**Hand-over note: visit to an X-ray leasing company**

The customer leases complete X-ray rooms to hospitals for two or three years, then moves them to the next site. The rooms work two shifts, get knocked by beds and are wiped with disinfectant every day. They want a robotic digital radiography room: a tube column on a floor rail, a lifting table with a floating top, and an upright detector stand. We would build 120 a year.

- **Site:** room 5.0 x 4.0 m, 3.1 m clear height, concrete floor. At most 900 kg in all. It must come apart to pass a 0.9 m door.
- **Patient:** 225 kg anywhere on the top, however far it is floated, at no more than half of yield.
- **Table top:** at least 2.0 x 0.7 m. It floats 400 mm each way lengthwise and 100 mm sideways, with 50 N of hand force. Height 650 mm or lower for sitting down, 750 mm or higher for staff. At most 1.2 mm aluminium equivalent.
- **Detectors:** the customer's wireless ISO 4090 cassettes, 460 x 460 x 15 mm with a 430 mm square field, in table and stand.
- **Source to detector:** 1.0 m at any table height; 1.0 to 2.0 m at the stand.
- **Standing exposures:** level beam from 0.9 to 1.65 m above the floor.
- **Pace:** the column covers its whole run within 15 s, and staff can also push it by hand.
- **Safety:** powered moves end when the operator lets go or when somebody is touched. IEC 60601-1 applies.
- **Supply:** 230 V, 1600 W for motion and controls.
- **Cost:** works cost near 30,000 euros, without tube, collimator, detectors and generator.

We have our own sheet-metal, welding, machining, paint and assembly shops. Regular suppliers cover castings, extrusions, mouldings, forming, printing, gears, electronics, bearings and drives.

# The design

**1. The load that sizes the table**

The worst case is 225 kg (2200 N) on a corner of the top when it is run fully out. The top is 2200 x 800 mm and floats 550 mm one way and 450 mm the other. Its end then stands 1.65 m from the table's middle. That case sizes the rails, rollers, cross frame and scissor.

**2. One beam line for two detectors**

The column runs behind the table. A fixed arm puts the focus 860 mm ahead of the column's axis, on the centre line of both detectors. A telescopic arm would add an axis and more overhang. The top floats ±120 mm sideways instead, so the patient moves and the beam stays. A column run of 2100 mm gives 0.88 to 2.98 m to the stand's cassette.

**3. Travel: rack, not screw**

- A 20 mm ball screw of 20 mm lead would turn at 600 rpm for 200 mm/s. Over a 2.5 m span whirling limits it to about 410 rpm. A module 2 rack has no such limit.
- A 200 W servo gives 0.64 N m. Through 20:1 and a 20 mm pinion radius that is 640 N, or 500 N after losses. Moving 230 kg at 0.4 m/s² takes 92 N, plus rolling drag.
- Two size 20 rails with four blocks carry the trolley.

**4. Heights: balance first, then drive**

Carriage, arm and head weigh about 57 kg. Without balance, the lift servo's continuous 300 N could not raise their 560 N, and nobody could move them by hand. A steel counterweight of 172 x 76 x 555 mm (57 kg) hangs on two 4 mm ropes inside the column.

The drive then only accelerates: 114 kg x 0.3 m/s² = 34 N, plus friction. A 20 x 20 ball screw suits here. It turns at 450 rpm for 150 mm/s, and over its 2.0 m span whirling limits it to about 640 rpm. Its steep lead lets a hand drive it back.

The stand uses the same column section, carriage, screw and servo with a 46 kg weight. One extrusion die for both columns serves the cost aim.

**5. Turning the head**

- **Swivel:** 35 kg at 0.86 m gives 295 N m, so the column stands on one crossed roller bearing. A sprung bolt locks it at 0 and ±90°.
- **Tilt:** the head hangs 13 N m out of balance with the beam level. A 100 W servo through 179:1 is rated at 35 N m. The front 6910 bearing carries about 1.5 kN, against some 11 kN static. No key frees this brake, because the head would swing.

**6. Raising the table without letting it tip**

Two lifting pillars 0.9 m apart would be simple. With the patient at 1.65 m, though, the far pillar is pulled upward with about 2 kN after the table's own weight, and pillars are made to push. A scissor holds the deck down as well: its rollers run between the flanges of steel channels.

The arms are 1000 mm long, of 15.9 mm S355, tied in pairs by square tubes. At the lowest height the deck rises 1.9 mm per mm of actuator stroke. Patient and some 200 kg of table need 4.2 kN x 1.9 = 8.0 kN before friction. A self-locking 10 kN actuator leaves 2.0 kN for friction, to be measured with the patient run out.

**7. A shallow top that floats**

- **Rails:** the panel hangs between two 6061-T6 rails, 52 x 54 mm. With the whole load over one rail at the very end, 2200 N x 1.095 m = 2.4 kN m. At I = 6.1e5 mm⁴ and 29 mm to the lower edge that is 115 MPa, and the top's own weight adds 2. Half of the 240 MPa yield is 120. Another 50 mm of float each way would make it 122, so the end stops sit that much further in.
- **Rollers:** four, 1010 mm apart lengthwise. The near one takes 4.6 kN of its static 9 kN. Spring steel strips keep them off the aluminium.
- **Crosswise:** profile rails on two steel beams. Brakes and magnets hold the top when power is off.
- **Panel:** a bought carbon and foam sandwich, 12 mm thick, 0.7 mm aluminium equivalent.

**8. One detector tray unit, used twice**

Table and stand share pan, tray, grid frame and lid; pan and tray are drilled for both places. This doubles the batch to 240 a year and serves the cost aim. In the table the unit follows the beam by ±250 mm, on a rack driven by the tilt axis's type of servo.

**9. People, power and cables**

- A key must be held for powered moves. Bumpers on trolley, arm and tube ends open the stop loop. Edges under the table's covers end any descent. A body over the rising table or under its overhanging top meets no edge, so the pin at the actuator's foot measures the load and ends either move when a body in the way changes it.
- Stop buttons sit on table and stand and in the base. Whoever steers the head may stand over a metre from all of them, so the console has a fourth on its side.
- The 48 V (1000 W) and 24 V (600 W) supplies sit behind an isolating transformer in the table base, under a drip hood.
- With the mains off, the brakes have no hand release, and a patient could stay pinned. A battery beside the 24 V supply then keeps the console's keys and the table's pedals working and lets the stand's buttons free its lift's brake. 6 A for 5 minutes take 0.5 Ah, and a full descent of 21 s at 12 A takes 0.07. The battery holds 1.1 Ah, which leaves room for ageing.
- High-voltage cables run unbroken through an energy chain behind the rail and a slit hose behind the column. They are laid in from the side, so their plugs pass no closed hole when the room moves.

**How the pieces are made**

- **Rail, columns, strips, side rails, pedals:** aluminium extrusions. Rail seats are milled in one set-up, so guides lie parallel.
- **Covers, arm, deck, pans:** laser-cut and folded. A knocked cover unscrews.
- **Scissor, carriages, trolley:** plate, welded, then faced, drilled or reamed, so weld distortion is cut away.
- **Detector shell, foot cover:** vacuum-formed, which needs draft but only a cheap tool.
- **End caps of rail, columns and beams:** moulded ABS.
- **Console shell:** printed nylon, with no tool to pay for at 120 a year.
- **Shafts, sheaves, pinions:** turned; teeth hobbed.
- **Bought:** tube, collimator, servos, actuator, load pin, battery, guides, screws, bearings, slides, switches.

**Assembly and service**

1. Anchor the table base; add electronics, scissor, deck, covers and tray unit.
2. Fit the cross frame and slide the top on from one end.
3. Anchor the rail; fit guides, rack, stops, the trolley's side plates, its drive and the cover.
4. Build each column lying down; the ropes' free ends go on just before face strip and cap.
5. Bolt the turntable under the tube column and set it on the trolley; add arm, tilt drive, tube and console.
6. Bolt down the stand; lay cables, earth each unit, test stops, edges and load pin.

For service, the column's face strip comes off in front, after the cap. The base opens behind, at any table height, after the rear upper cover and four screws.

**Check against the brief**

- **Room:** met. 4.5 m long with the arm swung out, 2.3 m deep with a tray open, 2.77 m high with the stand's grip fully raised.
- **Mass:** estimated at 700 kg, or up to 800 by a sum of the pieces; to be weighed.
- **Door:** met; the widest piece is the 0.8 m top.
- **225 kg:** to be load-tested. By the sum the side rails have 115 + 2 = 117 MPa against 120 with the whole load at the very edge of the end. That leaves out the rail's twist under a load outside the rollers, so the twist has to be worked out, and the section thickened if it takes more than the 3 MPa left; the rails are to be load-tested too. Scissor and cross frame are estimated at up to 165 MPa against half of yield: 177 for the scissor, and 172 for the cross frame, as S355 over 16 mm thick yields at 345. That is too near for an estimate: to be calculated in full, then load-tested, with the panel, beams and lugs.
- **Top size, float, absorption:** met (2.2 x 0.8 m; 450 and 550 mm; 120 mm; 0.7 mm).
- **Float force:** to be tested.
- **Table height:** met, 570 to 860 mm; the rim stands 6 mm higher.
- **Cassettes:** met in both places: the tray is 492 mm wide, and 8 mm stay free under the ion chamber.
- **Distances:** met. 1.12 m at the highest table, 0.88 to 2.98 m at the stand.
- **Level beam:** met, up to 1.90 m at the tube and 1.84 m at the stand, but below 1.16 m only with the table lowered, to 0.6 m for a beam at 0.9 m. Under about 0.82 m the tube's end meets the top.
- **Column run:** met, 10.5 s plus ramps. Pushing by hand: to be tested.
- **Contact stops, IEC 60601-1:** to be tested, and this holds up the release. Collimator, console, tray unit and the stand's upper side carry no contact bumper and rely on the servos tripping at 150 N over their running force; the rising table has no contact sensor, and the lowering one has none under its overhanging top. There the load pin has to do. 150 N against the top changes the actuator's load by 150 x 1.9 = 285 N at the lowest height and by 150 x 1.25 = 190 N at the highest, and the pin is true to 1% of 10 kN, or 100 N. The scissor's friction and a patient who stirs are not in that sum, so the trip level has to be tested. If they hide those 190 N, the top needs contact edges of its own.
- **Supply:** met in steady running, even with all drives at once. The servos draw their 970 W only at 3000 rpm, where they give 800 W and lose 170 W. At the axes' speeds, rated torque gives 128 W for travel, 2 x 54 W for the lifts, 20 W for tilt and 96 W for the tray unit; with the same loss that is 0.52 kW. Actuator (0.29 kW), controls (0.14 kW) and the battery's charger (0.01 kW) make it 0.96 kW, or 1.1 kW from the mains at some 85% efficiency. Starting peaks come on top and are to be measured: all five servos at once can take 50 A x 48 V = 2.4 kW, a miss, so the control must start them in turn.
- **Wear and cleaning:** not shown. Life over two shifts and the covers' strength against beds have to be worked out, and ABS, foam and paint tried with the customer's disinfectant.
- **Cost:** not costed; a priced parts list is due before release. The shared column section, the shared tray unit, and forming and printing instead of large moulds serve it.

Trade-offs, and what they leave open:

- The run-out end sinks about 22 mm under the rated patient, and up to 44 mm with the whole load over one rail, because the rails are kept shallow. Cross frame and scissor add to that.
- Side rails pass only 5.5 mm over the tray unit's lid, and 3.3 mm over its screw heads when the top is floated sideways. The sag under a patient has to be set against that, and the heads sunk if they touch.
- With the mains off, the brakes open only on the battery, and those of the tilt and the tray unit not even then, for no key frees them. After its 5 minutes all stay shut until the mains return. A patient could then stay pinned, so these brakes still need a hand release, the tilt's with a damper for the head.

design.py (build123d, millimetres) builds the pieces and their assembly, and ends with product, the parts list, where each made piece names the folder of its shop programs. Its other words: bodies: what moves as one, the first standing still; joins: how the copies of a body hold; joints: a tree, each at 0 in the pose drawn; stops: copies that meet at the end of a range; loops: pins that close a linkage; couples: gears, screws, belts and cables; followers: pushed along until they touch; springs: their two ends; cables: drawn only; order: each copy with the way it comes from, and how far; show: about six seconds of the product at work; stands: false if it is held, hung or bolted down; mounted: what a wall, door or bench holds; along: threaded on before the wire is fixed; limbs: a latch, tab or flap that bends as part of its piece; carries: the load of its use; yearly: how many are made in a year; spec: the ratings, loads, sizes and flows of such a product; drives: what moves each axis; tools: tool points with their payload. Part 1 of 7:

FILE: design.py
"""Robotic radiography room: tube column on a floor rail, elevating floating table, upright detector stand."""

import math
from functools import cache
from itertools import product as grid
from typing import NamedTuple

from build123d import *


# ---------------------------------------------------------------- stock and standards
SKIN, SHEET, CHANNEL, PLATE, STOUT, LUG, SLAB, DISC, BAR, INCH = 1.52, 3.04, 4.76, 6.35, 7.94, 9.53, 12.7, 15.88, 19.05, 25.4  # stock gauges
BEND_R = {SKIN: 2, SHEET: 3.5, CHANNEL: 5, PLATE: 8}  # inside radius for each gauge
CORNER_R = 3  # of cut plates
LEAD_IN, PRESS = 0.5, 0.02  # a pressed bearing's seat, N7, is so much under its ring
BOND = 0.1  # a glue line, set by glass beads in the epoxy
CABLE_HOLE_D = 16  # for a grommet
TAIL_HOLE_D = 8  # behind a contact bumper, for its moulded-on lead
CLINCH_NUT = (5.4, 0.9, 7.9, 2)  # self-clinching M4: shank across and long, body across and high
PITCH = {3: 0.5, 4: 0.7, 5: 0.8, 6: 1, 8: 1.25, 10: 1.5, 16: 2, 20: 1.5}  # ISO 261; M20 is the fine thread of the glands
CLEAR = {3: 3.4, 3.5: 4, 4: 4.5, 5: 5.5, 6: 6.6, 8: 9, 10: 11}  # ISO 273
SINK = 2.24  # ISO 10642 head, in diameters
DRILL_TIP = 0.3  # length of a drill's point, in diameters
WALL, DRAFT = 3, 1  # of plastic shells
SPACER_D, SPACER_L = 10, 8
STANDOFF_L, HOOD_POST_L = 8, 160
BUFFER_D, BUFFER_H = {6: 20, 8: 30}, 20  # across, by the stud
STOP_BLOCK, STOP_BLOCK_HOLES, BUFFER_RISE = (55, 32, 51), (24, 44), 34.5  # holds a buffer facing a carriage
OVERRUN = 10  # of a rail past its block, more than a buffer gives
SEAT_DEEP, SEAT_PLAY, SEAT_R = 1.5, 0.4, 9.525  # a rail's milled seat
FACED, LANE_W = 0.5, 46  # milled off under the blocks after welding
SENSOR_L, SENSOR_W, SENSOR_H, SENSOR_HOLES = 28, 16, 10, 18
SENSOR_OFF = 32  # from the middle of its rail
LIMIT_AHEAD = 20  # a limit sensor switches so far before the buffer, and the servo creeps from there
STOP_HOLE, BUTTON_HOLE = 22.5, 16.2  # IEC 60947-5-1
BOARD_T, BOARD_R, BOARD_HOLE = 1.6, 3, 3.2
NODE_BOARD, MAIN_BOARD, BOARD_EDGE = (130, 70), (170, 100), 5
NODE_PLUGS = {"bus in": (-39, 17), "drive": (0, 17), "bus out": (39, 17), "in": (-34, -28), "out": (22, -28)}
MAIN_PLUGS = {"table": (-59, 31), "supply": (-20, 31), "tube": (20, 31), "stand": (59, 31), "in": (-44, -43), "out": (14, -43), "stop": (56, -43)}
SIGNAL_PLUGS, PEG_AT, PEG_D = ("in", "out", "stop"), (16.57, -3.17), 3  # the others are Mega-Fit sockets, with two pegs each


class Guide(NamedTuple):
    """A profile rail and its block, ISO 12090."""

    width: float
    height: float
    screw: int
    head: float
    sink: float
    top: float
    gap: float
    block_w: float
    block_l: float
    body_l: float
    along: float
    across: float
    thread: float


G20 = Guide(20, 17.5, 5, 9.5, 8.5, 30, 4.6, 44, 77.5, 50.5, 36, 32, 7)
G12 = Guide(12, 8, 3, 6, 4.5, 13, 3, 27, 34.7, 21.7, 15, 20, 3.5)


class Gear(NamedTuple):
    module: float
    teeth: int
    width: float

    @property
    def radius(self):
        return self.module * self.teeth / 2


BACKLASH = 0.1  # off each wheel's teeth
TRAVEL_GEAR, BUCKY_GEAR = Gear(2, 20, 20), Gear(1, 60, 10)
TILT_WHEEL, TILT_GEAR = Gear(1.5, 75, 15), Gear(1.5, 21, 17)
PINION_HUB_D, PINION_HUB_L = 27, 10
KEYS = {12: (4, 1.8), 14: (5, 2.3)}  # DIN 6885: width and depth in the hub, by shaft
SMALL_SERVO, SMALL_PILOT, SMALL_HOLES, SMALL_SHAFT = 42, 35, 32.5, 12  # flange, spigot, hole square, shaft
LARGE_SERVO, LARGE_PILOT, LARGE_HOLES, LARGE_SHAFT = 60, 50, 49.5, 14

# ---------------------------------------------------------------- floor rail
RAIL_Y, RAIL_HALF, RAIL_W, RAIL_H = 860, 1355, 370, 102
RAIL_CAP_L, RAIL_CAP_R, RAIL_EDGE_R = 95, 24, 8
RAIL_SLOT, RAIL_GROOVE, RAIL_GROOVE_D = (37, 57), (9, 21), 8
RAIL_FLOOR, RAIL_SEAT, RAIL_LIP, RAIL_ROOF = 9, 12, 12, 4
RAIL_REAR_SKIRT = 73
SPINE_HALF, SPINE_WALL, SPINE_TOP = 70, 5, 7
RAIL_PORT = (59, 18)
RAIL_ANCHORS, ANCHOR_D = [(x, -152) for x in (-1310, -440, 440, 1310)] + [(x, 83) for x in (-1310, -440, 440, 1310)], 14
CAP_SCREW_X, CAP_BRACKET_L, CAP_BRACKET_H = 23, 35, 22
TRAVEL = (-1100, 1000)  # of the column's axis
TRAVEL_MID = sum(TRAVEL) / 2
GUIDE_Y, BLOCK_X, GUIDE_PITCH = 115, 115, 60
RACK_Y, RACK_TEETH, RACK_RIB, RACK_SCREW_Z = 165, 350, 12, 16
RACK_LINE = RAIL_FLOOR + TRAVEL_GEAR.width - TRAVEL_GEAR.module
PINION_X, PINION_Z = -75, RACK_LINE + TRAVEL_GEAR.radius
TROUGH_X, TROUGH_Y, TROUGH_W, TROUGH_H = (-1320, 170), 350, 100, 40  # guides the energy chain
JUNCTION_AT, JUNCTION = (80, 327), (90, 38, 45)
CHAIN_INSIDE, CHAIN_W, CHAIN_H, CHAIN_R, CHAIN_PITCH, CHAIN_LINKS = (65, 35), 81, 50, 125, 56, 28  # its upper run carries itself, 1.1 m at most
CHAIN_END_L, CHAIN_END_T, CHAIN_END_HOLES = 45, 5, (18, 22)  # an end bracket's foot, from its pin
CHAIN_FOOT, CHAIN_HEAD, CHAIN_SHELF = -115, -140, SHEET + 2 * CHAIN_R  # the pins in the trough and on the trolley, and the trolley's shelf
HOSE_D, HOSE_CLIP, HOSE_CLIP_HOLES = 42, (20, 84, 1.5), 68  # slit corrugated hose
HOSE_CLIP_X, HOSE_HIGH = -70, CHAIN_SHELF + HOSE_D / 2  # the hose goes on from the chain's end
FLAG, FLAG_HOLES, TRAVEL_SENSOR_X = (60, 20), 36, 30  # steel targets at the rail's ends

# ---------------------------------------------------------------- trolley and swivel
COLUMN_X, TROLLEY_HALF = 553, 165
WING_Z, WING_Y, WING_NOTCH = RAIL_SEAT + G20.top - FACED, (79, 196), (32, 152)
CHEEK_LOW, SADDLE_Z, SADDLE_BACK = 10, 105, 300
CHEEK_OUT, SADDLE_TOP = WING_Y[1] + SLAB, SADDLE_Z + SLAB
TONGUE_X, TONGUE_BACK, BRACKET_Y = (-TROLLEY_HALF, -50), 410, (306, 404)
MOTOR_PLATE, MOTOR_PLATE_HOLES, MESH_SLOT = (55, -33, 54), ((-45, -23), (-45, 44), (45, 44)), 3  # from the pinion's axis
LEAD_HOLE, LEAD_HOLE_D, SERVO_LEADS = (40, 64), 10, (120, 255)  # through cheek and saddle
SLEW_BORE, SLEW_D, SLEW_H, SLEW_ROLLERS, SLEW_INNER, SLEW_OUTER, SLEW_HOLES, SLEW_SINK = 80, 165, 22, 124, 97, 148, 10, 5.4
COLUMN_BASE = 158
SLEW_Z = SADDLE_TOP - 1  # the floor of its bored seat
DISC_Z, DISC_R, DISC_LUG_R, DISC_LUG_W = COLUMN_BASE - DISC, 146, 158, 30
HUB_D, HUB_BORE, HUB_SPIGOT = 112, 68, 5
BOLT_D, BOLT_STROKE, BOLT_Y = 12, 10, (138, 152, 215)  # tip, body's front and back
BOLT_Z = DISC_Z + DISC / 2 - 2
SWIVEL, STOP_POST_L = 90, 40
SWIVEL_OVERRUN = 1.5  # from an end notch to its post, so that the bolt always finds the notch
SWIVEL_FLAG_R, SWIVEL_FLAG_D, SWIVEL_FLAG_L, SWIVEL_SENSOR_R = 114, 16, 22, 132
SHROUD_Z, SHROUD_LOW = 160, 8
SHROUD_GROMMET, SHROUD_HOLE_D = (-100, 185), 32
TROLLEY_BOARD = (-95, 252)
TROLLEY_BUMPER, TROLLEY_BUMPER_AT, TROLLEY_TAIL = (190, 36, 15), (-105, 138), (-25, 130)  # on both ends of the front cover

# ---------------------------------------------------------------- columns: z = 0 at the top, the front toward -y
COLUMN_W, COLUMN_D, COLUMN_R, COLUMN_WALL = 220, 200, 12, 5
SLOT_X, SLOT_W = 81, 16
WEB_Y = (6.5, 16)
SEAT_Y, DUCT_WALL = WEB_Y[0] + SEAT_DEEP, 3
PORT_X, PORT_Y, PORT_BOSS = 98, (-88, 28), 10
STRIP_T, STRIP_FLAT, STRIP_BEVEL, STRIP_PORT = 5, 60, 3, (56, -92)
CLEAT, CLEAT_HOLES = (90, 12, 15), (30, 12)  # holds a strip's lower end
LIFT_GUIDE_X, LIFT_BLOCK_Z, LIFT_STOP_X = 45, 110, 70
CARRIAGE_Y, CARRIAGE_HALF = SEAT_Y - G20.top + FACED, (SLOT_X + SLAB / 2, 165)
EAR_Y, EAR_Z, EAR_NOTCH_Y, EAR_SCREW_Z = -104, (60, 100), -52, (74, 91)
SHELF_Z, SHELF_Y = 62, -85
SCREW_Y, SCREW_D, SCREW_LEAD, SCREW_ENDS = -61, 20, 20, (-28, -2035)
NUT_D, NUT_L, NUT_FLANGE, NUT_HOLES = 36, 50, (68, 44, 10), (26, 11)
SUPPORT_W, SUPPORT_L, SUPPORT_H, SUPPORT_EAR, SUPPORT_HOLES, JOURNAL_D = 70, 27, (28, 20), 13, 54, 15  # BK15 and BF15
PEDESTAL_H = WEB_Y[0] - SCREW_Y - SUPPORT_H[0]
WEIGHT_W, WEIGHT_T, WEIGHT_GAP, SHOE_T, SHOE_PLAY = 172, 76, 15, 6, 0.7
WEIGHT_Y = (WEB_Y[1] + COLUMN_D / 2 - COLUMN_WALL) / 2
ROPE_X, ROPE_D, ROPE_END_L, ROPE_TAKE_UP = 55, 4, 35, 14
SHEAVE_R, SHEAVE_D, SHEAVE_W, SHEAVE_Z, SHEAVE_GROOVE = 52, 110, 16, 70, 2.5
SHEAVE_Y = WEIGHT_Y - SHEAVE_R
ROPE_Y = SHEAVE_Y - SHEAVE_R
B6201 = (12, 32, 10)  # bore, outside, width
AXLE_D, AXLE_HALF, POST_W = 16, 73, 56
BELT_PITCH, BELT_W, BELT_TEETH, BELT_Z, PULLEY_TEETH = 5, 15, 72, 25, (36, 20)  # HTD 5M
BELT_SPAN = 109.26  # closes the 360 mm belt
LIFT_MOTOR_Y = SCREW_Y + BELT_SPAN
STOOL_HALF, STOOL_L, STOOL_Z, STOOL_SLOT, SERVO_FLANGE = 42, 76, 44, 6, 7
HEAD_PLATE_INSET = 3
CAP_OVER, CAP_H, CAP_LEAN, CAP_R, CAP_TOP_R = 2, 173, 7, 14, 8
CAP_KINK, CAP_BEVEL, CAP_BEVEL_R = (38, 68), (8, 24), 10  # the front corners widen into facets between these heights
CAP_TOP = SLAB + CAP_H
DUCT_X, THICK_D, THIN_D = 97, 16, 8
GLAND_X, GLAND_Z, STAND_SOCKET_Z, EARTH_AT = 94, 300, 110, (95, 170)
HANGER_X, HANGER_Y, HANGER_Z, HANGER_H, HANGER_FOOT = -65, (150, 405), 1090, 60, 44  # the hose rises and hangs behind the column


class Mast(NamedTuple):
    length: float
    highest: float  # the carriage's middle under the top, at the upper stop
    travel: float
    drop: float  # the same, as drawn
    weight: float  # length of the counterweight


HEAD_Z, DETECTOR_Z = 1538, 1555
TUBE_MAST = Mast(2085, 343, 1500, COLUMN_BASE + 2085 - HEAD_Z, 555)
STAND_MAST = Mast(2065, 241, 1490, DISC + 2065 - DETECTOR_Z, 444)

# ---------------------------------------------------------------- arm and head: origin at the focus, the beam toward -x
TUBE_D, TUBE_L, TUBE_BELLY_D, TUBE_BELLY_L = 138, 480, 150, 220
TUBE_BUMPER_L, TUBE_BUMPER_T = 40, 12  # the caps on the housing's ends are contact bumpers
TUBE_EARTH_X, TUBE_EARTH_D = 80, 16  # the housing's earth boss
HORN_D, HORN_AT, HORN_Y, PLUG_D, PLUG_L = 92, (74, 140), (-45, 70), 50, 45
PORT_FACE, PORT_D, PORT_HOLES, BEAM_D = -82, 100, 80, 64
CRADLE_Y, CRADLE_HALF, CRADLE_REACH = 146, 70, (40, 65)
RIB_Z, RIB_TIP, RIB_END, RIB_GAP = 53.5, 18, (38, 122), 3  # in the cradle's corners, round the tube
RING_X, RING_L, RING_GROOVE = PORT_FACE - PLATE, 16, (7, 13, 3)
COLLAR_X, COLLAR_D = (-106, -92), 180
COLLIMATOR_X, COLLIMATOR_W, COLLIMATOR_D, COLLIMATOR_R = -248, 218, 200, 14
FILTER_RAIL_Z, FILTER_RAIL_L = 89, 24
KNOB_AT, KNOB_D, KNOB_SKIRT, KNOB_H = (-155, 70), 40, 66, 22
FASCIA_X, FASCIA_HALF, FASCIA_BOW, FASCIA_T = (-196, -114), 94, 12, 1.5  # the collimator's raised front
CONSOLE_X, CONSOLE_HALF, CONSOLE_D, CONSOLE_R = (-98, 123), (146, 124), 62, 12
CONSOLE_FRONT = -CRADLE_Y - CONSOLE_D
CONSOLE_WALL, CONSOLE_FACE, CONSOLE_BOSS_D = 4, 6, 9
HEAD_STOP_AT = (50, -174, 130.8)  # on a flat, just under the skin of the console's side
CONSOLE_BOSSES = [(-78, 92), (-78, -92), (112, 108), (112, -108)]
BEZEL_X, BEZEL_HALF, BEZEL_T = (-69, 118), (132, 119), 3
SCREEN_X, SCREEN_W, SCREEN_L, SCREEN_BODY = 22, 160, 212, (166, 216, 14)
HANDLE_D, HANDLE_WALL, HANDLE_R, HANDLE_BOW_R = 22, 2, 33, 500
HANDLE_START, HANDLE_CORNER, HANDLE_APEX = (-10, 104), (-201, 180), -231
HANDLE_Y = -CRADLE_Y - SHEET - HANDLE_D / 2
HEAD_BOARD_X = 80
CONSOLE_CABLES = [(HEAD_BOARD_X, -75), (HEAD_BOARD_X, 75), (55, 82)]
KEY_X, KEY_Z, PROXIMITY_X = (-45, 10), 88, -226  # four keys behind the console, and the sensor behind the collimator
ARM_W, ARM_H, ARM_FRONT, LID_LIP = 200, 124, 156, 18
ARM_BACK = RAIL_Y + EAR_Y - LUG
ARM_BUMPER_Y, ARM_BUMPER_T, ARM_BUMPER_Z, ARM_TAIL = (165, 665), 12, -15, (-30, 420)  # wraps the arm's underside
ROOT_HALF, ROOT_WINDOW = (105, 100), (90, 50)
ARM_HOSE_Y, ARM_HOSE_Z, LID_GROMMET_Y = 455, ARM_H / 2 + SKIN + HOSE_D / 2, 400
OUTRIGGER_X, OUTRIGGER_HALF, OUTRIGGER_CLIP_Y = 118, 45, RAIL_Y + 20  # leads the hose past the column
BULKHEAD_Y = 178
BULKHEAD_BACK = BULKHEAD_Y + SLAB
B6910 = (50, 72, 12)  # bore, outside, width
HOUSING_D, HOUSING_L, HOUSING_HOLES, HOUSING_WAIST = 98, 60, 86, 67
FRONT_BEARING_Y, REAR_BEARING_Y = 184, BULKHEAD_BACK + HOUSING_L - B6910[2]
SHAFT_BORE, SHAFT_BOSS_D, SHAFT_HOLES, SHAFT_SHOULDER_D, SHAFT_END, SHAFT_SPIGOT = 38, 88, 68, 56, 266, (48, 5)
WHEEL_Y = 160
TILT_MOTOR_X = TILT_WHEEL.radius + TILT_GEAR.radius
TILT, TILT_POSE, TILT_STOP_R = 150, 90, 54  # either side of beam down; as drawn

# ---------------------------------------------------------------- table
TOP_L, TOP_W, TOP_Z, TOP_H, TOP_RIM = 2200, 800, 590, 48, 6  # the side rails stand a rim's height over the panel
LIFT_RANGE, CROSS_TRAVEL, LONG_TRAVEL, BUCKY_TRAVEL, TRAY_TRAVEL = (570, 860), 120, (-450, 550), 250, 600
PLINTH_HALF, PLINTH_H, PLINTH_NOTCH, COVER_R = (578, 290), 346, 10, 6
PLINTH_FOOT, PLINTH_JAMB, PLINTH_BACK_HALF = 1, 35, 570  # its gap over the floor; the flanges and the panel that close it behind
RETURN_W, RETURN_LIP, RETURN_HALF = 20, 10, 540  # a channel folded inward stiffens the top of each long wall
COVER_HALF, COVER_Z, COVER_NOTCH = (613, 322), (72, 357), (328, 301, 329)
BAND_Z = (375, 450)
EDGE_T, EDGE_H, EDGE_DROP = 8, 12, 4  # stops the table on a foot
SEAM = 0.5  # either side of a joint between covers
FLOOR_HALF, FLOOR_ANCHOR_D = (573, 284), 19
FLOOR_ANCHORS = ((-450, 240), (335, 260), (485, 260))  # on both sides, at the pivots and the tracks, which lift with 4.5 kN
FLOOR_WINDOW_X, FLOOR_WINDOW_Y = (-380, 100), ((-240, -28), (12, 240))
FLOOR_DUCT = {"mains": (240, 125), "tube": (280, 90), "stand": (240, -90), "chamber": (250, 262)}
EARTH_WASHER_T, EARTH_LUG_T, EARTH_LUG_L = 0.6, 0.8, 16
COVER_POST_W, COVER_POST_LIP = 90, 30
DECK_Z, DECK_LOW = 438, 300
CLINCH_D, CLINCH_L = 7.1, 12  # self-clinching standoffs M5 for the covers
DECK_HALF = tuple(h - SKIN - CLINCH_L + SHEET for h in COVER_HALF)
DECK_HOLES = {"cross frame": (530, 270), "stop button": (582, -270), "bucky": (0, 291)}
TRACK_Y, TRACK_H, TRACK_WALL, TOP_TRACK_L = (203, 238), 70, 10, 595  # hot-rolled mast channel
TRACK_GAP, RACEWAY_X = 52.5, (285, 530)  # milled where the rollers run
TAP_RUN_OUT_D = 18  # in the web behind a lug
BASE_RACEWAY, TOP_RACEWAY = (RACEWAY_X[0] - SEAT_R, RACEWAY_X[1] + SEAT_R), (RACEWAY_X[0], TOP_TRACK_L + SEAT_R)  # the cutter runs out at the ends
BASE_TRACK_Z, TOP_TRACK_Z = PLATE + TRACK_H / 2, DECK_Z - SHEET - TRACK_H / 2
TRACK_ROLLER, ROLLER_COLLAR = (52, 24, 20, 40.5), 0.8  # KR52: across, wide, stud and its length
TRACK_SEAT = (TRACK_H - TRACK_GAP + TRACK_ROLLER[0]) / 2  # from a roller's axis to the outside of the flange that it runs on
ROLLER_PLAIN, ROLLER_BOSS_D, ROLLER_SPACER_L = 19.5, 48, 8  # the first: the stud's plain shank
PIVOT_X, ARM_L, ARM_T, ARM_R, ARM_BELLY = -450, 1000, DISC, 30, 48  # scissor
LOW_PIVOT_Z, HIGH_PIVOT_Z = PLATE + TRACK_SEAT, DECK_Z - SHEET - TRACK_SEAT
SCISSOR_ANGLE = math.degrees(math.asin((HIGH_PIVOT_Z - LOW_PIVOT_Z) / ARM_L))
PIN_D, PIN_L, PIN_THREAD, BUSH_D, BUSH_FLANGE, BUSH_L = 20, 25, 22, 23, (30, 1.5), 7
SIDE_ROOM, SHIM = 1, (28, 0.8)  # for the weldments' scatter; each shim is picked to leave 0.2
ARM_STEP = ARM_T + BUSH_FLANGE[1] + SIDE_ROOM  # from one layer of the scissor to the next
OUTER_ARM_Y = TRACK_Y[0] - ARM_STEP
INNER_ARM_Y = OUTER_ARM_Y - ARM_STEP
TIE_W, TIE_WALL, INNER_TIES, OUTER_TIES = 70, 4, (560, 820), (200, 330)  # their torsion keeps the deck from rolling
ROD_PIN_R, ACTUATOR_FOOT = 630, (478, 50)
FORK_HALF, FORK_R, FORK_PIN_D = 25, 22, 12
BEAM_X, BEAM_W, BEAM_H, BEAM_WALL, BEAM_HALF = 592, 60, 80, 6, 337
BEAM_TOP = DECK_Z + BEAM_H
TRACK_SCREW_Y = TRACK_Y[0] + 13
HOLD_DOWN_X, HOLD_DOWN_ACCESS_D = -15, 11  # a beam is screwed through the deck into both top tracks, so that its lift passes no sheet
BEAM_CAP, BEAM_CAP_SPIGOT, SPIGOT_WALL, STOP_RISE = (63, 87, WALL), 18, 1.8, 5
CROSS_BLOCK_Y, CROSS_BAR_W = 165, 90
CROSS_BAR_Z = BEAM_TOP + G20.top
CROSS_STOP_W, CROSS_STOP_Z, CROSS_BUFFER_Z, BUCKY_BUFFER_Z, DOG_GAP = 30, (462, 540), 525, 478, 2  # on a beam's inner side
LONG_BAR_Y, LONG_BAR_Z = 346, (542, 574)
ROLLER_X = (-455, 555)  # two a side, so that none prises against another
ROLLER_Z, ROLLER_D, ROLLER_STUD, ROLLER_SHANK, ROLLER_PLAY, RACE_W = 563, 22, (10, 23), 11, 0.5, 16  # KRV22 between steel tracks
MAGNET_X, MAGNET_L, MAGNET_H, MAGNET_T, MAGNET_HOLES = 340, 100, 16, 18, 70  # near the rollers, where a loaded rail bows least
STRIP_Y = LONG_BAR_Y + MAGNET_T + 0.1  # the magnets' floating poles lie on the strips
GLIDE_X, GLIDE_L, GLIDE_H, GLIDE_T = 415, 40, 16, 17.6  # guide the top sideways
SIDE_RAIL_Y, PANEL_T, LEDGE = 348, 12, (16, 3)
PANEL_EDGE = (32, 6)  # pressed solid, so that the ledge runs 7 over the long bar
RAIL_HOLLOW = ((373, 394), (559, 579))
TRIM_GAP = 4  # over the cross bars, too narrow for a finger
TOP_HALF = TOP_L / 2 - PLATE
TOP_PORT = (389, (551, 587))
TOP_STOP = (26, 15, 22)
BUCKY_GUIDE_Y, BUCKY_BLOCK_X = 150, 200
BUCKY_Z = DECK_Z + G12.top
BUCKY_RACK_TEETH, BUCKY_RACK_Y = 166, 60
BUCKY_PINION_Z = BUCKY_Z - BUCKY_GEAR.width + BUCKY_GEAR.module - BUCKY_GEAR.radius
BUCKY_MOUNT_Y = BUCKY_RACK_Y - BUCKY_GEAR.width / 2 - PINION_HUB_L - 2
GUARD = (140, 30, 10)  # keeps fingers from the pinion
PEDAL_SPLITS, PEDAL_FRONT, PEDAL_GAP = (-473, -188, 0, 188, 473), -385, 0.8
PEDAL_PIVOT, PEDAL_ROD_D, PEDAL_SWING = (-299, 31), 6, 9
PEDAL_STOP, PEDAL_HOOK, PEDAL_LIP_GAP = (-357, 23), (2, 2.5), 1.5  # a second rod through the lugs, and the gap and wall of the hook under it
PEDAL_UNDER, PEDAL_TREAD, PEDAL_NOSE, PEDAL_LIP = 36, (39, 44), 28, 70
KICK_H, KICK_FRONT = 23.4, PEDAL_FRONT + 6  # the pedals' noses pass in front of it
LUG_TOE_Y, LUG_TOE_Z = (-287, -278), (20, 32)  # each lug reaches under the plinth's front and backs it
PEDAL_SPRING, PEDAL_COILS, PEDAL_SPRING_Y = (1.5, 13, 39), 7, -343  # wire, outside, free length
SWITCH_AT, SWITCH_BODY, SWITCH_HOLES = (-324, 19), (27.8, 15.9, 10.3), (22.2, 10.3)  # V3
LEVER_PIVOT, LEVER_SWING = (11, SWITCH_BODY[1] / 2 + 1), 16
PANEL_AREA, PANEL_Z = (-410, 130, -150, 150), PLATE + SPACER_L + SHEET  # electronics plate
SUPPLY_48, SUPPLY_24 = ((-280, 82), (218, 105, 64)), ((-280, -85), (225, 124, 41))  # place and size
CONTACTOR, DRIVER = ((-115, -5), (60, 45, 70)), ((65, 15), (80, 50, 28))
RESISTOR, INLET = ((65, 70), (70, 28, 24)), ((75, 120), (60, 44, 40))
BATTERY = ((-275, 3), (100, 40, 70))  # between the supplies
TOROID_AT, TOROID_D, TOROID_H = (-55, 80), 130, 90
SERVICE_HAT = (38, 47, 53)  # half its width, to its screws and over its feet
MAIN_BOARD_AT, SERVICE_STOP_AT, SERVICE_STOP_H = (-65, -92), (75, -95), 70
HOOD_X, HOOD_HALF, HOOD_LIP, HOOD_CORNER, HOOD_Z = (-432, 152), 155, 14, (28, -55), PLATE + HOOD_POST_L  # sheds spilt liquid
HOOD_POSTS = [(-422, -100), (-422, 100), (142, -35), (142, 143)]

# ---------------------------------------------------------------- bucky: z toward the tube, the tray pulls toward -y
PAN_HALF, PAN_Y, PAN_H, LID_Z, LID_FRONT = 262, (-326, 282), 78, 84, -318
FRONT_Y, FRONT_H, FRONT_NOTCH = -331, 72, (120, 104, 56)
TRAY_Z, TRAY_Y, TRAY_LOW = 45, 270, 10
SLIDE_L, SLIDE_H, SLIDE_T, SLIDE_SHEET, SLIDE_MIDDLE = 600, 45, 12.7, 1.2, 5.2  # the last: from its back to the middle member's web
SLIDE_Y, SLIDE_RUNNER_Y, SLIDE_ACCESS_D = (-290, -30, 200), (-258, -62, 168), 9  # plain holes of the channel and of the runner
SLIDE_ROOM, SLIDE_TAB = SLIDE_T + 0.4, 14  # the side space may be 12.7 to 13.5: the runner's sprung tabs take it up
SLIDE_ENDS = (PAN_Y[0] + 4, PAN_Y[0] + 4 + SLIDE_L)
SLIDE_LIP, SLIDE_PLAY, SLIDE_CATCH = 3.5, 0.05, (20, 4, 9)  # the catches: from the end, across, off the middle
SLIDE_Z = 30
TRAY_HALF = PAN_HALF - SHEET - SLIDE_ROOM
PULL_Z, PULL_TABLE, PULL_STAND = 30, 96, 160
CASSETTE, CASSETTE_EDGE_R, CASSETTE_PLAY, FIELD = (460, 460, 15), 1, 0.3, 430  # ISO 4090
BACK_STOP, FENCE, JAW, JAW_X = (200, 9, 25, 16), (8, 160, 10), (40, 14, 21.5), 150  # the stop: length, lip, foot and height
PLUNGER_L, PLUNGER_BALL, PLUNGER_Z = 14, 3.5, TRAY_Z + CASSETTE[2] + 0.6  # its ball stands over the cassette's edge
GRID_W, GRID_T, CHAMBER_W, CHAMBER_T = 450, 4, 500, 10
GRID_FRAME_HALF, GRID_FRAME_Y, RUNNER_T, RUNNER_PLAY = 230, (-320, 235), 6, 0.4
GRID_Z = LID_Z - RUNNER_T
DETENT_Y, DETENT_L, DETENT_T, DETENT_H, DETENT_GAP, DETENT_SWING = 212, 33, 3, 2.4, 3, 4  # a finger cut in each runner
GRID_GRIP, GRID_GRIP_H = (-89, 11), 14
PAN_CABLE = (0, 40)

# ---------------------------------------------------------------- stand
STAND_X = -2225
FOOT_HALF, FOOT_H, FOOT_R, FOOT_EDGE_R, FORM_DRAFT = (170, 148), 46, 42, 10, 3
FOOT_ANCHORS = (134, 112)
BOX_W, BOX_D, BOX_Z = 210, 84, (1064, 1445)
BOX_STOP_Z, BOX_BUTTON_Z = 1313, (1242, 1194)
PAN_Y_OUT = -180.8  # the pan's floor, from the column's axis
BACK_Y = PAN_Y_OUT + STOUT
BRACKET_HALF, BRACKET_FLANGE, BRACKET_H = 108, 155, 204
SHELL_HALF, SHELL_D, SHELL_R, SHELL_EDGE_R = (297, 331), 96, 36, 12
SHELL_FACE = SHELL_D - CHANNEL
OPENING, OPENING_R = (PAN_HALF + 3, LID_Z + 1, 15), 6.35  # for the tray: half its width, its height and depth
SHELL_POSTS, SHELL_POST_D = (272, 230), 14
BUMPER = (70, 560, 8)  # stops the housing on a knee or a foot
MARK_AT, MARK_L, MARK_W, MARK_DEEP = FIELD / 2 + 10, 36, 3.175, 0.5  # outside the beam, which would image a groove
GRIP_D, GRIP_R, GRIP_Y, GRIP_FEET, GRIP_OUT = 16, 24, 280, (-112, 182), (52, 78)
LOOP_D, LOOP_WALL, LOOP_R, LOOP_Y, LOOP_Z, LOOP_TAIL = 25, 4, 50, (-228, 215, 290), (2275, 2470), 2350
SOCKET, SOCKET_X, SOCKET_DEEP, SOCKET_HOLES = (140, 60, 36), -215, 120, (-45, 58)


# ================================================================ drawing helpers
X, Y, Z = Vector(1, 0, 0), Vector(0, 1, 0), Vector(0, 0, 1)
SIDES = (-1, 1)
CUT = Mode.SUBTRACT
FROM_BASE = (Align.CENTER, Align.CENTER, Align.MIN)


def level(z):
    return Plane.XY.offset(z)


def upright(y):
    """Sketch plane (x, z); it extrudes toward -y."""
    return Plane.XZ.offset(-y)


def across(x):
    """Sketch plane (y, z); it extrudes toward +x."""
    return Plane.YZ.offset(x)


def polar(radius, degrees):
    return radius * math.cos(math.radians(degrees)), radius * math.sin(math.radians(degrees))


def circle_of(diameter, count, first=0):
    return [polar(diameter / 2, first + k * 360 / count) for k in range(count)]


def corners(a, b):
    return list(grid((-a, a), (-b, b)))


def row(first, last, pitch):
    """As many places at that pitch as fit between first and last, centred."""
    count = int((last - first) // pitch) + 1
    return [(first + last) / 2 + (k - (count - 1) / 2) * pitch for k in range(count)]


def aim(point, way):
    """A place whose z axis points along way."""
    return Location(Plane(point, x_dir=Y if abs(way.X) > 0.9 else (X - way * way.X).normalized(), z_dir=way))


def blend(before, corner, after, radius):
    """Start, middle and end of the arc that rounds a corner."""
    a, b = (before - corner).normalized(), (after - corner).normalized()
    half = math.radians(a.get_angle(b)) / 2
    reach = radius / math.tan(half)
    return corner + a * reach, corner + (a + b).normalized() * radius * (1 / math.sin(half) - 1), corner + b * reach


def trace(points, closed):
    """Lines and arcs through corners (u, v) or (u, v, radius)."""
    at, stops = [Vector(*p[:2]) for p in points], []
    for k, p in enumerate(points):
        stops.append(blend(at[k - 1], at[k], at[(k + 1) % len(at)], p[2]) if p[2:] and p[2] else (at[k],))
    if all(len(stop) == 1 for stop in stops):
        return Wire.make_polygon(at, close=closed)
    with BuildLine() as line:
        for k, stop in enumerate(stops):
            if len(stop) > 1:
                ThreePointArc(*stop)
            after = stops[(k + 1) % len(stops)][0]
            if (closed or k + 1 < len(stops)) and (after - stop[-1]).length > 1e-4:
                Line(stop[-1], after)
    return line.wire()


def outline(*points):
    """A face inside corners (u, v) or (u, v, radius)."""
    area = sum(a[0] * b[1] - b[0] * a[1] for a, b in zip(points, points[1:] + points[:1]))
    return Face(trace(points if area > 0 else points[::-1], True))


def mirrored(*half):
    """The corners of a face that is symmetric about u = 0, from those of its right half."""
    return (*half, *((-p[0], *p[1:]) for p in half[::-1]))


def span(u0, u1, v0, v1, radius=0):
    return outline((u0, v0, radius), (u1, v0, radius), (u1, v1, radius), (u0, v1, radius))


def folded(points, gauge, radius=None):
    """Section of bent sheet: one skin runs through the points, the metal lies to their left."""
    radius, at = radius or BEND_R[gauge], [Vector(*p) for p in points]
    normals = [Z.cross((b - a).normalized()) for a, b in zip(at, at[1:])]
    near, far = [], []
    for p, a, b in zip(at, normals[:1] + normals, normals + normals[-1:]):
        q, turn = p + (a + b) * gauge / (1 + a.dot(b)), a.cross(b).Z
        near.append((p.X, p.Y, 0 if abs(turn) < 1e-6 else radius + gauge * (turn > 0)))
        far.append((q.X, q.Y, 0 if abs(turn) < 1e-6 else radius + gauge * (turn < 0)))
    return outline(*near, *far[::-1])


def setback(gauge):
    """From the outside of a flange to where its bend begins."""
    return gauge + BEND_R[gauge]


def block(x, y, z, mode=Mode.ADD):
    """A box between limits."""
    with Locations((sum(x) / 2, sum(y) / 2, sum(z) / 2)):
        Box(abs(x[1] - x[0]), abs(y[1] - y[0]), abs(z[1] - z[0]), mode=mode)


def boss(diameter, length, way, *points, mode=Mode.ADD):
    with Locations(*(aim(p, way) for p in points)):
        Cylinder(diameter / 2, length, align=FROM_BASE, mode=mode)


def bore(diameter, length, way, *points):
    boss(diameter, length, way, *points, mode=CUT)


def turned(*points):
    """Revolves corners (radius, z) about the z axis."""
    with BuildSketch(Plane.XZ) as half:
        add(outline(*points))
    revolve(half.sketch, Axis.Z)


def sleeve(inside, outside, z0, z1, edge=LEAD_IN):
    a, b = inside / 2, outside / 2
    turned((a + edge, z0), (b - edge, z0), (b, z0 + edge), (b, z1 - edge), (b - edge, z1), (a + edge, z1), (a, z1 - edge), (a, z0 + edge))


def involute_wheel(gear):
    """Spur teeth of 20 degrees, one of them on +x."""
    pressure, step = math.radians(20), 360 / gear.teeth
    base, root, tip = gear.radius * math.cos(pressure), gear.radius - 1.25 * gear.module, gear.radius + gear.module
    low = max(base, root)

    def flank(radius, middle, side):
        angle = math.acos(base / max(radius, base))
        half = (math.pi * gear.module / 2 - BACKLASH) / (2 * gear.radius) + math.tan(pressure) - pressure - math.tan(angle) + angle
        return polar(radius, middle + side * math.degrees(half))

    with BuildLine() as tooth:
        for side in SIDES:
            ThreePointArc(*(flank(r, 0, side) for r in (low, (low + tip) / 2, tip)))
            if low > root:
                Line(flank(root, 0, side), flank(low, 0, side))
        ThreePointArc(flank(tip, 0, -1), (tip, 0), flank(tip, 0, 1))
        ThreePointArc(flank(root, 0, 1), polar(root, step / 2), flank(root, step, -1))
    return Face(Wire([edge.rotate(Axis.Z, k * step) for k in range(gear.teeth) for edge in tooth.edges()]))


def rack_section(gear, teeth):
    """A square rack along u, its back on v = 0 and a gap at u = 0."""
    pitch, lean, line = math.pi * gear.module, math.tan(math.radians(20)), gear.width - gear.module
    tooth = [(side * (pitch / 4 - rise * lean), line + rise) for side, rise in ((-1, -1.25 * gear.module), (-1, gear.module), (1, gear.module), (1, -1.25 * gear.module))]
    half, root = teeth * pitch / 2, tooth[0][1]
    return outline((half, root), (half, 0), (-half, 0), (-half, root), *((u + (k + 0.5) * pitch - half, v) for k in range(teeth) for u, v in tooth))


# ================================================================ screw patterns
class Screws(NamedTuple):
    """Like screws. Each place lies under a head, the shank along its -z. The thread starts after grip and runs through wall, or is blind."""

    kind: str
    d: float
    length: float
    grip: float
    wall: float
    places: list

    @property
    def name(self):
        if self[:2] in NUT_SIZES:
            return f"{self.kind} M{self.d}"
        return f"{self.kind} M{self.d}x{self.length}".replace("Tapping screw M", "Tapping screw ")

    def at(self, *frames):
        return self._replace(places=[frame * place for frame in frames for place in self.places])

    def within(self, frame):
        return self.at(frame.inverse())

    def only(self, *which):
        return self._replace(places=[self.places[k] for k in which])

    def __add__(self, other):
        return self._replace(places=self.places + other.places)


CAP, BUTTON, SUNK, GRUB, TAPPING = "Cap screw", "Button screw", "Countersunk screw", "Set screw", "Tapping screw"
BUFFER, STANDOFF, ROPE_END, GLAND, BUS_SOCKET = "Buffer", "Standoff", "Rope end", "Gland", "Bus socket"
STANDOFF_SIZES = {3: (5.5, STANDOFF_L, 5.5), 5: (8, HOOD_POST_L, 10)}  # flats, length, depth of thread
HEX_NUT, THIN_NUT, NYLON_NUT = "Nut", "Thin nut", "Nylon nut"
NUT_SIZES = {(HEX_NUT, 8): (13, 6.8), (THIN_NUT, 5): (8, 2.5), (THIN_NUT, 8): (13, 4), (THIN_NUT, 16): (24, 8), (THIN_NUT, 20): (30, 10), (NYLON_NUT, 5): (8, 6.2), (NYLON_NUT, 6): (10, 7)}  # flats, height
BLIND = 0


def screws(kind, d, length, grip, wall, way, points):
    return Screws(kind, d, length, grip, wall, [aim(p, -way) for p in points])


def down(depth):
    return Pos(0, 0, -depth) * Rot(180, 0, 0)


def nuts(kind, d, places, depth):
    """On shanks that start at the places, so far along them."""
    return Screws(kind, d, NUT_SIZES[kind, d][1], 0, 0, [place * down(depth) for place in places])


def clearance(*patterns):
    """Plain or countersunk holes for the patterns' shanks."""
    for s in patterns:
        with Locations(*(p * down(-1) for p in s.places)):
            Cylinder(CLEAR[s.d] / 2, s.grip + 1, align=FROM_BASE, mode=CUT)
        if s.kind == SUNK:
            with Locations(*(p * down(0) for p in s.places)):
                Cone(SINK * s.d / 2, CLEAR[s.d] / 2, (SINK * s.d - CLEAR[s.d]) / 2, align=FROM_BASE, mode=CUT)


def thread_depth(s):
    return s.wall or math.ceil(s.length - s.grip + 2 * PITCH[s.d])


def tapped(*patterns):
    """Threads at their major diameter; a blind one has its core drilled three pitches deeper."""
    for s in patterns:
        with Locations(*(p * down(s.grip) for p in s.places)):
            Cylinder(s.d / 2, thread_depth(s), align=FROM_BASE, mode=CUT)
        if s.wall == BLIND:
            core, deep = round(s.d - PITCH[s.d] + 0.001, 1), thread_depth(s) + math.ceil(3 * PITCH[s.d])
            with Locations(*(p * down(s.grip) for p in s.places)):
                Cylinder(core / 2, deep, align=FROM_BASE, mode=CUT)
            with Locations(*(p * down(s.grip + deep) for p in s.places)):
                Cone(core / 2, 0, DRILL_TIP * core, align=FROM_BASE, mode=CUT)


def counterbore(s, diameter, depth):
    with Locations(*s.places):
        Cylinder(diameter / 2, depth, align=FROM_BASE, mode=CUT)


def clinch_holes(places):
    with Locations(*(place * down(0) for place in places)):
        Cylinder(CLINCH_NUT[0] / 2, SHEET, align=FROM_BASE, mode=CUT)


def flat(points, z):
    return [(x, y, z) for x, y in points]


def on_face(points, y):
    return [(x, y, z) for x, z in points]


def on_side(points, x):
    return [(x, y, z) for y, z in points]


def both_x(kind, d, length, grip, wall, half, points):
    """Screws that go inward from x = -half and x = half."""
    return screws(kind, d, length, grip, wall, X, on_side(points, -half)) + screws(kind, d, length, grip, wall, -X, on_side(points, half))


def guide_length(guide, travel, spread):
    return math.floor(travel + spread + guide.block_l) + 2 * OVERRUN


def guide_seats(length, *frames):
    """Pockets milled in one set-up; each rail is pushed against its pocket's wall."""
    with BuildSketch(*(Plane(frame) for frame in frames)) as seat:
        add(span(-length / 2 - SEAT_R, length / 2 + SEAT_R, -G20.width / 2, G20.width / 2 + SEAT_PLAY, SEAT_R))
    extrude(seat.sketch, amount=SEAT_DEEP, mode=CUT)


def guide_screws(guide, length, pitch, wall):
    seat = guide.height - guide.sink
    return screws(CAP, guide.screw, {5: 16, 3: 8}[guide.screw], seat, wall, -Z, [(x, 0, seat) for x in row(8 - length / 2, length / 2 - 8, pitch)])


def block_screws(guide, length, grip):
    return screws(CAP, guide.screw, length, grip, guide.thread, -Z, flat(corners(guide.along / 2, guide.across / 2), guide.top + grip))


def end_stops(reach):
    """Two stop blocks, whose buffers are met end on at x = -reach and x = reach."""
    return [Rot(0, 0, turn) * Pos(reach + BUFFER_H, 0, 0) for turn in (180, 0)]


def stop_block_screws(wall):
    return screws(SUNK, 8, 60, STOP_BLOCK[2], wall, -Z, [(x, 0, STOP_BLOCK[2]) for x in STOP_BLOCK_HOLES])


def hose_clip_screws(wall):
    return screws(BUTTON, 5, 8, HOSE_CLIP[2], wall, -Z, [(0, side * HOSE_CLIP_HOLES / 2, HOSE_CLIP[2]) for side in SIDES])


def chain_end_screws(length, wall):
    return screws(SUNK, 5, length, CHAIN_END_T, wall, -Z, [(CHAIN_END_HOLES[0], side * CHAIN_END_HOLES[1], CHAIN_END_T) for side in SIDES])


def sensor_screws(wall):
    return screws(CAP, 3, 16, SENSOR_H, wall, -Z, [(side * SENSOR_HOLES / 2, 0, SENSOR_H) for side in SIDES])


def board_holes(size):
    return corners(size[0] / 2 - BOARD_EDGE, size[1] / 2 - BOARD_EDGE)


def standoffs(size, wall):
    return screws(STANDOFF, 3, 6, 0, wall, -Z, flat(board_holes(size), -STANDOFF_L))


def board_screws(size):
    return screws(BUTTON, 3, 6, BOARD_T, 5, -Z, flat(board_holes(size), BOARD_T))


def foot_screws(device):
    (x, y), (length, _, _) = device
    return screws(BUTTON, 3, 6, 2, SHEET, -Z, [(x + side * (length / 2 + 6), y, PANEL_Z + 2) for side in SIDES])


# ================================================================ where things lie, and what holds them
HERE = Pos()
RAIL = Pos(0, RAIL_Y, 0)
TROLLEY = Pos(COLUMN_X, RAIL_Y, 0)
HEAD = Pos(COLUMN_X, 0, HEAD_Z)
STAND = Pos(STAND_X, 0, 0) * Rot(0, 0, 90)
MASTS = (TUBE_MAST, STAND_MAST)
COLUMNS = (TROLLEY * Pos(0, 0, COLUMN_BASE + TUBE_MAST.length), STAND * Pos(0, 0, DISC + STAND_MAST.length))
CARRIAGES = tuple(top * Pos(0, 0, -mast.drop) for top, mast in zip(COLUMNS, MASTS))
WEIGHTS = tuple(top * Pos(0, WEIGHT_Y, mast.drop - mast.highest - mast.travel - WEIGHT_GAP) for top, mast in zip(COLUMNS, MASTS))
BUCKIES = (Pos(0, 0, BUCKY_Z), Pos(STAND_X - PAN_Y_OUT, 0, DETECTOR_Z) * Rot(0, 90, 0))
TURNS = (HERE, Rot(0, 0, 180))
ALONG_Y = Rot(-90, 0, 0)  # lays a turned piece's z along +y
ALONG_X = Rot(0, 90, 0)
BLOCK_BUFFER = screws(BUFFER, 8, 8, 0, BLIND, X, [(0, 0, BUFFER_RISE)])

# Floor rail
TRAVEL_GUIDE_L = guide_length(G20, TRAVEL[1] - TRAVEL[0], 2 * BLOCK_X)
TRAVEL_GUIDES = [Pos(TRAVEL_MID, side * GUIDE_Y, RAIL_SEAT) for side in SIDES]
TRAVEL_GUIDE_SCREWS = guide_screws(G20, TRAVEL_GUIDE_L, GUIDE_PITCH, RAIL_SEAT)
TRAVEL_STOPS = [guide * Pos(0, 0, SEAT_DEEP) * end for guide in TRAVEL_GUIDES for end in end_stops((TRAVEL[1] - TRAVEL[0]) / 2 + TROLLEY_HALF)]
TRAVEL_STOP_SCREWS = stop_block_screws(RAIL_SEAT + SEAT_DEEP).at(*TRAVEL_STOPS)
FLAGS = [aim((end + side * (TRAVEL_SENSOR_X - LIMIT_AHEAD + FLAG[0] / 2), SPINE_HALF, WING_Z + SLAB + SENSOR_H / 2), Y) for end, side in zip(TRAVEL, SIDES)]
FLAG_SCREWS = screws(SUNK, 4, 12, PLATE, SPINE_WALL, -Z, [(side * FLAG_HOLES / 2, 0, PLATE) for side in SIDES])
RACK_PITCH = math.pi * TRAVEL_GEAR.module
RACK = Pos(COLUMN_X + PINION_X - round((COLUMN_X - TRAVEL_MID) / RACK_PITCH) * RACK_PITCH, RACK_Y, RAIL_FLOOR)
RACK_SCREWS = screws(CAP, 5, 25, 14, RACK_RIB, -Y, [(x, 14, RACK_SCREW_Z - RAIL_FLOOR) for x in row(-1060, 1060, 300)])

ROOF_SCREWS = screws(SUNK, 5, 12, RAIL_ROOF, SPINE_TOP, -Z, flat(grid(row(-1300, 1300, 860), (-45, 45)), RAIL_H))
RAIL_ENDS = [turn * Pos(RAIL_HALF, 0, 0) for turn in TURNS]
CAP_BRACKET_SCREWS = screws(BUTTON, 5, 16, CHANNEL, 16, -X, [(CHANNEL, side * RAIL_PORT[0], RAIL_PORT[1]) for side in SIDES])
CAP_EAR = RAIL_W / 2 - WALL - CAP_BRACKET_L * math.tan(math.radians(DRAFT))
CAP_SEAT = RAIL_W / 2 - (CAP_SCREW_X - 3.8) * math.tan(math.radians(DRAFT))
RAIL_CAP_SCREWS = screws(BUTTON, 4, 8, CAP_SEAT - CAP_EAR, CHANNEL, Y, [(CAP_SCREW_X, -CAP_SEAT, RAIL_PORT[1])]) + screws(BUTTON, 4, 8, CAP_SEAT - CAP_EAR, CHANNEL, -Y, [(CAP_SCREW_X, CAP_SEAT, RAIL_PORT[1])])
JUNCTION_SCREWS = screws(SUNK, 4, 10, SHEET, 9, Z, [(JUNCTION_AT[0] + x, JUNCTION_AT[1] + y, 0) for x, y in corners(35, 10)])
TROUGH_ANCHORS = screws(SUNK, 4, 0, SHEET, 0, -Z, [(x, TROUGH_Y, SHEET) for x in row(TROUGH_X[0], CHAIN_FOOT, 560)])  # flush, for the chain lies on them
FIXED_END = Pos(CHAIN_FOOT, TROUGH_Y, SHEET)
FIXED_END_SCREWS = chain_end_screws(8, SHEET).at(FIXED_END)

# Trolley
SKATE_BLOCKS = [Pos(side * BLOCK_X, GUIDE_Y, RAIL_SEAT) for side in SIDES]
SKATE_SCREWS = block_screws(G20, 18, SLAB - FACED).at(*SKATE_BLOCKS)
TRAVEL_SENSORS = [Pos(side * TRAVEL_SENSOR_X, WING_Y[0] + SENSOR_W / 2, WING_Z + SLAB) for side in SIDES]
TRAVEL_SENSOR_SCREWS = sensor_screws(SLAB).at(*TRAVEL_SENSORS)
SADDLE_SCREWS = screws(CAP, 6, 25, SLAB, BLIND, -Z, [(x, CHEEK_OUT - SLAB / 2, SADDLE_TOP) for x in (-150, -105, -60, 60, 105, 150)])
TRAVEL_MOTOR = Pos(PINION_X, CHEEK_OUT + PLATE, PINION_Z)
TRAVEL_MOTOR_SCREWS = screws(SUNK, 5, 16, PLATE, 11, Y, on_face(corners(LARGE_HOLES / 2, LARGE_HOLES / 2), -PLATE))
MOTOR_PLATE_SCREWS = screws(CAP, 6, 16, PLATE, SLAB, -Y, on_face(MOTOR_PLATE_HOLES, 0))
TRAVEL_PINION = Pos(PINION_X, RACK_Y + 1, PINION_Z) * ALONG_Y * Rot(0, 0, -90)
SLEW = Pos(0, 0, SLEW_Z)
SLEW_OUTER_SCREWS = screws(CAP, 5, 25, SLEW_H - SLEW_SINK, SLEW_Z - SADDLE_Z, -Z, flat(circle_of(SLEW_OUTER, SLEW_HOLES), SLEW_H - SLEW_SINK))
HUB_COLLAR = DISC_Z - SLEW_Z - SLEW_H
SLEW_INNER_SCREWS = screws(SUNK, 5, 30, DISC + HUB_COLLAR, SLEW_H, -Z, flat(circle_of(SLEW_INNER, SLEW_HOLES), COLUMN_BASE - SLEW_Z))
STOP_POSTS = [Rot(0, 0, side * SWIVEL_OVERRUN) * Pos(side * (DISC_R + 2 + SLAB / 2), DISC_LUG_W / 2, SADDLE_TOP) for side in SIDES]
SWIVEL_FLAG = Pos(0, -SWIVEL_FLAG_R, DISC_Z)
SWIVEL_FLAG_SCREW = screws(SUNK, 5, 25, DISC, BLIND, -Z, [(0, 0, DISC)])
SWIVEL_SENSORS = [Rot(0, 0, turn) * Pos(0, -SWIVEL_SENSOR_R, SADDLE_TOP) for turn in (-SWIVEL, 0, SWIVEL)]
SWIVEL_SENSOR_SCREWS = sensor_screws(SLAB).at(*SWIVEL_SENSORS)
MOVING_END, BRACKET_CLIP = (Pos(x, TROUGH_Y, CHAIN_SHELF) for x in (CHAIN_HEAD, HOSE_CLIP_X))
MOVING_END_SCREWS = chain_end_screws(10, CHANNEL).at(MOVING_END)
TROLLEY_BUMPERS = [aim((side * (TROLLEY_HALF + SKIN), *TROLLEY_BUMPER_AT), X * side) for side in SIDES]
BOLT_SCREWS = screws(CAP, 4, 12, 3, SLAB, -Z, [(x, (BOLT_Y[1] + BOLT_Y[2]) / 2 + y, SADDLE_TOP + 3) for x, y in corners(20, 20)])
TROLLEY_NODE = Pos(*TROLLEY_BOARD, SADDLE_TOP + STANDOFF_L) * Rot(0, 0, 180)
FRONT_SHROUD_SCREWS, REAR_SHROUD_SCREWS = (both_x(BUTTON, 4, 10, SKIN, BLIND, TROLLEY_HALF + SKIN, [(y, SADDLE_Z + SLAB / 2) for y in ys]) for ys in ((-170, -50), (50, 270)))

# Columns
PORTS = list(grid((-PORT_X, PORT_X), PORT_Y))
STRIP_PORTS = [(side * STRIP_PORT[0], STRIP_PORT[1]) for side in SIDES]
FOOT_SCREWS = screws(SUNK, 8, 40, DISC, 28, Z, flat(PORTS, -DISC))
CLEAT_Y = STRIP_T + (CLEAT[1] - COLUMN_D) / 2
CLEAT_SCREWS = screws(SUNK, 5, 30, DISC, CLEAT[2], Z, [(side * CLEAT_HOLES[0], CLEAT_Y, -DISC) for side in SIDES])
STRIP_FOOT_SCREWS = screws(SUNK, 4, 16, STRIP_T, CLEAT[1], Y, [(side * CLEAT_HOLES[1], -COLUMN_D / 2, CLEAT[2] / 2) for side in SIDES])  # from the front, so that the strip comes off in place
HEAD_PLATE_SCREWS = screws(CAP, 8, 30, SLAB, 22, -Z, flat(PORTS, SLAB))
STRIP_HEAD_SCREWS = screws(CAP, 5, 25, SLAB, 20, -Z, flat(STRIP_PORTS, SLAB))
WEB_T = WEB_Y[1] - WEB_Y[0]


def on_web(x, z, y=WEB_Y[0]):
    return Location(Plane((x, y, z), x_dir=Z, z_dir=-Y))


def lift_guides(mast):
    return [on_web(side * LIFT_GUIDE_X, -mast.highest - mast.travel / 2, SEAT_Y) for side in SIDES]


def lift_guide_length(mast):
    return guide_length(G20, mast.travel, 2 * LIFT_BLOCK_Z)


def lift_guide_screws(mast):
    return guide_screws(G20, lift_guide_length(mast), GUIDE_PITCH, WEB_T - SEAT_DEEP)


def lift_stops(mast):
    return [on_web(side * LIFT_STOP_X, -mast.highest - mast.travel / 2) * end for side in SIDES for end in end_stops(mast.travel / 2 + CARRIAGE_HALF[1])]


def lift_sensors(mast):
    reach = LIFT_BLOCK_Z + G20.body_l / 2 - LIMIT_AHEAD  # they sense a block's steel body
    return [on_web(-LIFT_GUIDE_X - SENSOR_OFF, z) for z in (reach - mast.highest, -reach - mast.highest - mast.travel)]


def duct_entry(kind, side, z):
    """Into a rear duct; z is measured from the column's foot."""
    return screws(kind, 20, 5, 0, BLIND, -Y, [(side * GLAND_X, COLUMN_D / 2, z)])


TUBE_FOOT = Pos(0, 0, -TUBE_MAST.length)
TUBE_GLAND = duct_entry(GLAND, 1, GLAND_Z).at(TUBE_FOOT)
HANGER = TUBE_FOOT * Pos(HANGER_X + HOSE_D / 2, 0, HANGER_Z)
HANGER_SCREWS = screws(BUTTON, 5, 8, SHEET, COLUMN_WALL, -Y, [(HANGER_FOOT - 16, COLUMN_D / 2 + SHEET, side * 18) for side in SIDES])
HANGER_CLIPS = [Location(Plane((0, y, 0), x_dir=Z, z_dir=-X)) for y in HANGER_Y]
LIFT_BLOCKS = [on_web(x, z, SEAT_Y) for x, z in corners(LIFT_GUIDE_X, LIFT_BLOCK_Z)]
LIFT_BLOCK_SCREWS = block_screws(G20, 18, SLAB - FACED).at(*LIFT_BLOCKS)
EARS = [Pos(side * SLOT_X, 0, 0) for side in SIDES]
EAR_HOLES = [(0, side * z) for side in SIDES for z in EAR_SCREW_Z]
EAR_SCREWS = screws(CAP, 6, 20, LUG, 18, Y, on_face(EAR_HOLES, EAR_Y - LUG))
BRACKET_EAR_SCREWS = screws(CAP, 6, 16, CHANNEL, 18, Y, on_face(EAR_HOLES, EAR_Y - CHANNEL))
NUT = Pos(0, SCREW_Y, SHELF_Z + SLAB)
NUT_SCREWS = screws(CAP, 5, 20, NUT_FLANGE[2], SLAB, -Z, flat(corners(*NUT_HOLES), NUT_FLANGE[2]))
SUPPORTS = [Pos(0, SCREW_Y, z) for z in SCREW_ENDS]
SUPPORT_SCREWS = screws(CAP, 6, 90, WEB_Y[0] - SCREW_Y + SUPPORT_EAR, WEB_T, Y, [(side * SUPPORT_HOLES / 2, -SUPPORT_EAR, 0) for side in SIDES])
CARRIAGE_ROPE_ENDS = screws(ROPE_END, 8, 40, ROPE_TAKE_UP + SLAB, 0, -Z, [(side * ROPE_X, ROPE_Y, SHELF_Z + SLAB + ROPE_TAKE_UP) for side in SIDES])  # their nuts share the load out
WEIGHT_ROPE_ENDS = screws(ROPE_END, 8, 20, SHOE_T, BLIND, -Z, [(side * ROPE_X, 0, 0) for side in SIDES])
SHOE_SCREWS = screws(SUNK, 5, 16, SHOE_T, BLIND, -Z, [(side * 25, 0, 0) for side in SIDES])
AXLE = Pos(0, SHEAVE_Y, SHEAVE_Z)
SHEAVES = [AXLE * turn * Pos(ROPE_X, 0, 0) * ALONG_X for turn in TURNS]
POSTS = [Pos(side * (AXLE_HALF + LUG / 2), SHEAVE_Y, 0) for side in SIDES]
AXLE_SCREWS = both_x(CAP, 6, 20, LUG, BLIND, AXLE_HALF + LUG, [(0, 0)])
COLUMN_CAP_SCREWS = screws(BUTTON, 4, 10, WALL, BLIND, -Z, [(0, 0, CAP_TOP)])
LIFT_MOTOR = Pos(0, LIFT_MOTOR_Y, STOOL_Z)
LIFT_MOTOR_SCREWS = screws(CAP, 5, 18, SERVO_FLANGE + SHEET, 0, -Z, flat(corners(LARGE_HOLES / 2, LARGE_HOLES / 2), SERVO_FLANGE))
BELT = Pos(0, SCREW_Y, BELT_Z) * Rot(0, 0, 90)


def shoes(mast):
    return [HERE, Pos(0, 0, -mast.weight - 2 * SHOE_T) * Rot(180, 0, 0)]


# Arm and head
ROOT = Pos(0, RAIL_Y, 0)
HOUSING_SCREWS = screws(SUNK, 5, 25, SLAB, BLIND, Y, on_face(circle_of(HOUSING_HOLES, 4, 45), BULKHEAD_Y))
SMALL_SERVO_HOLES = corners(SMALL_HOLES / 2, SMALL_HOLES / 2)
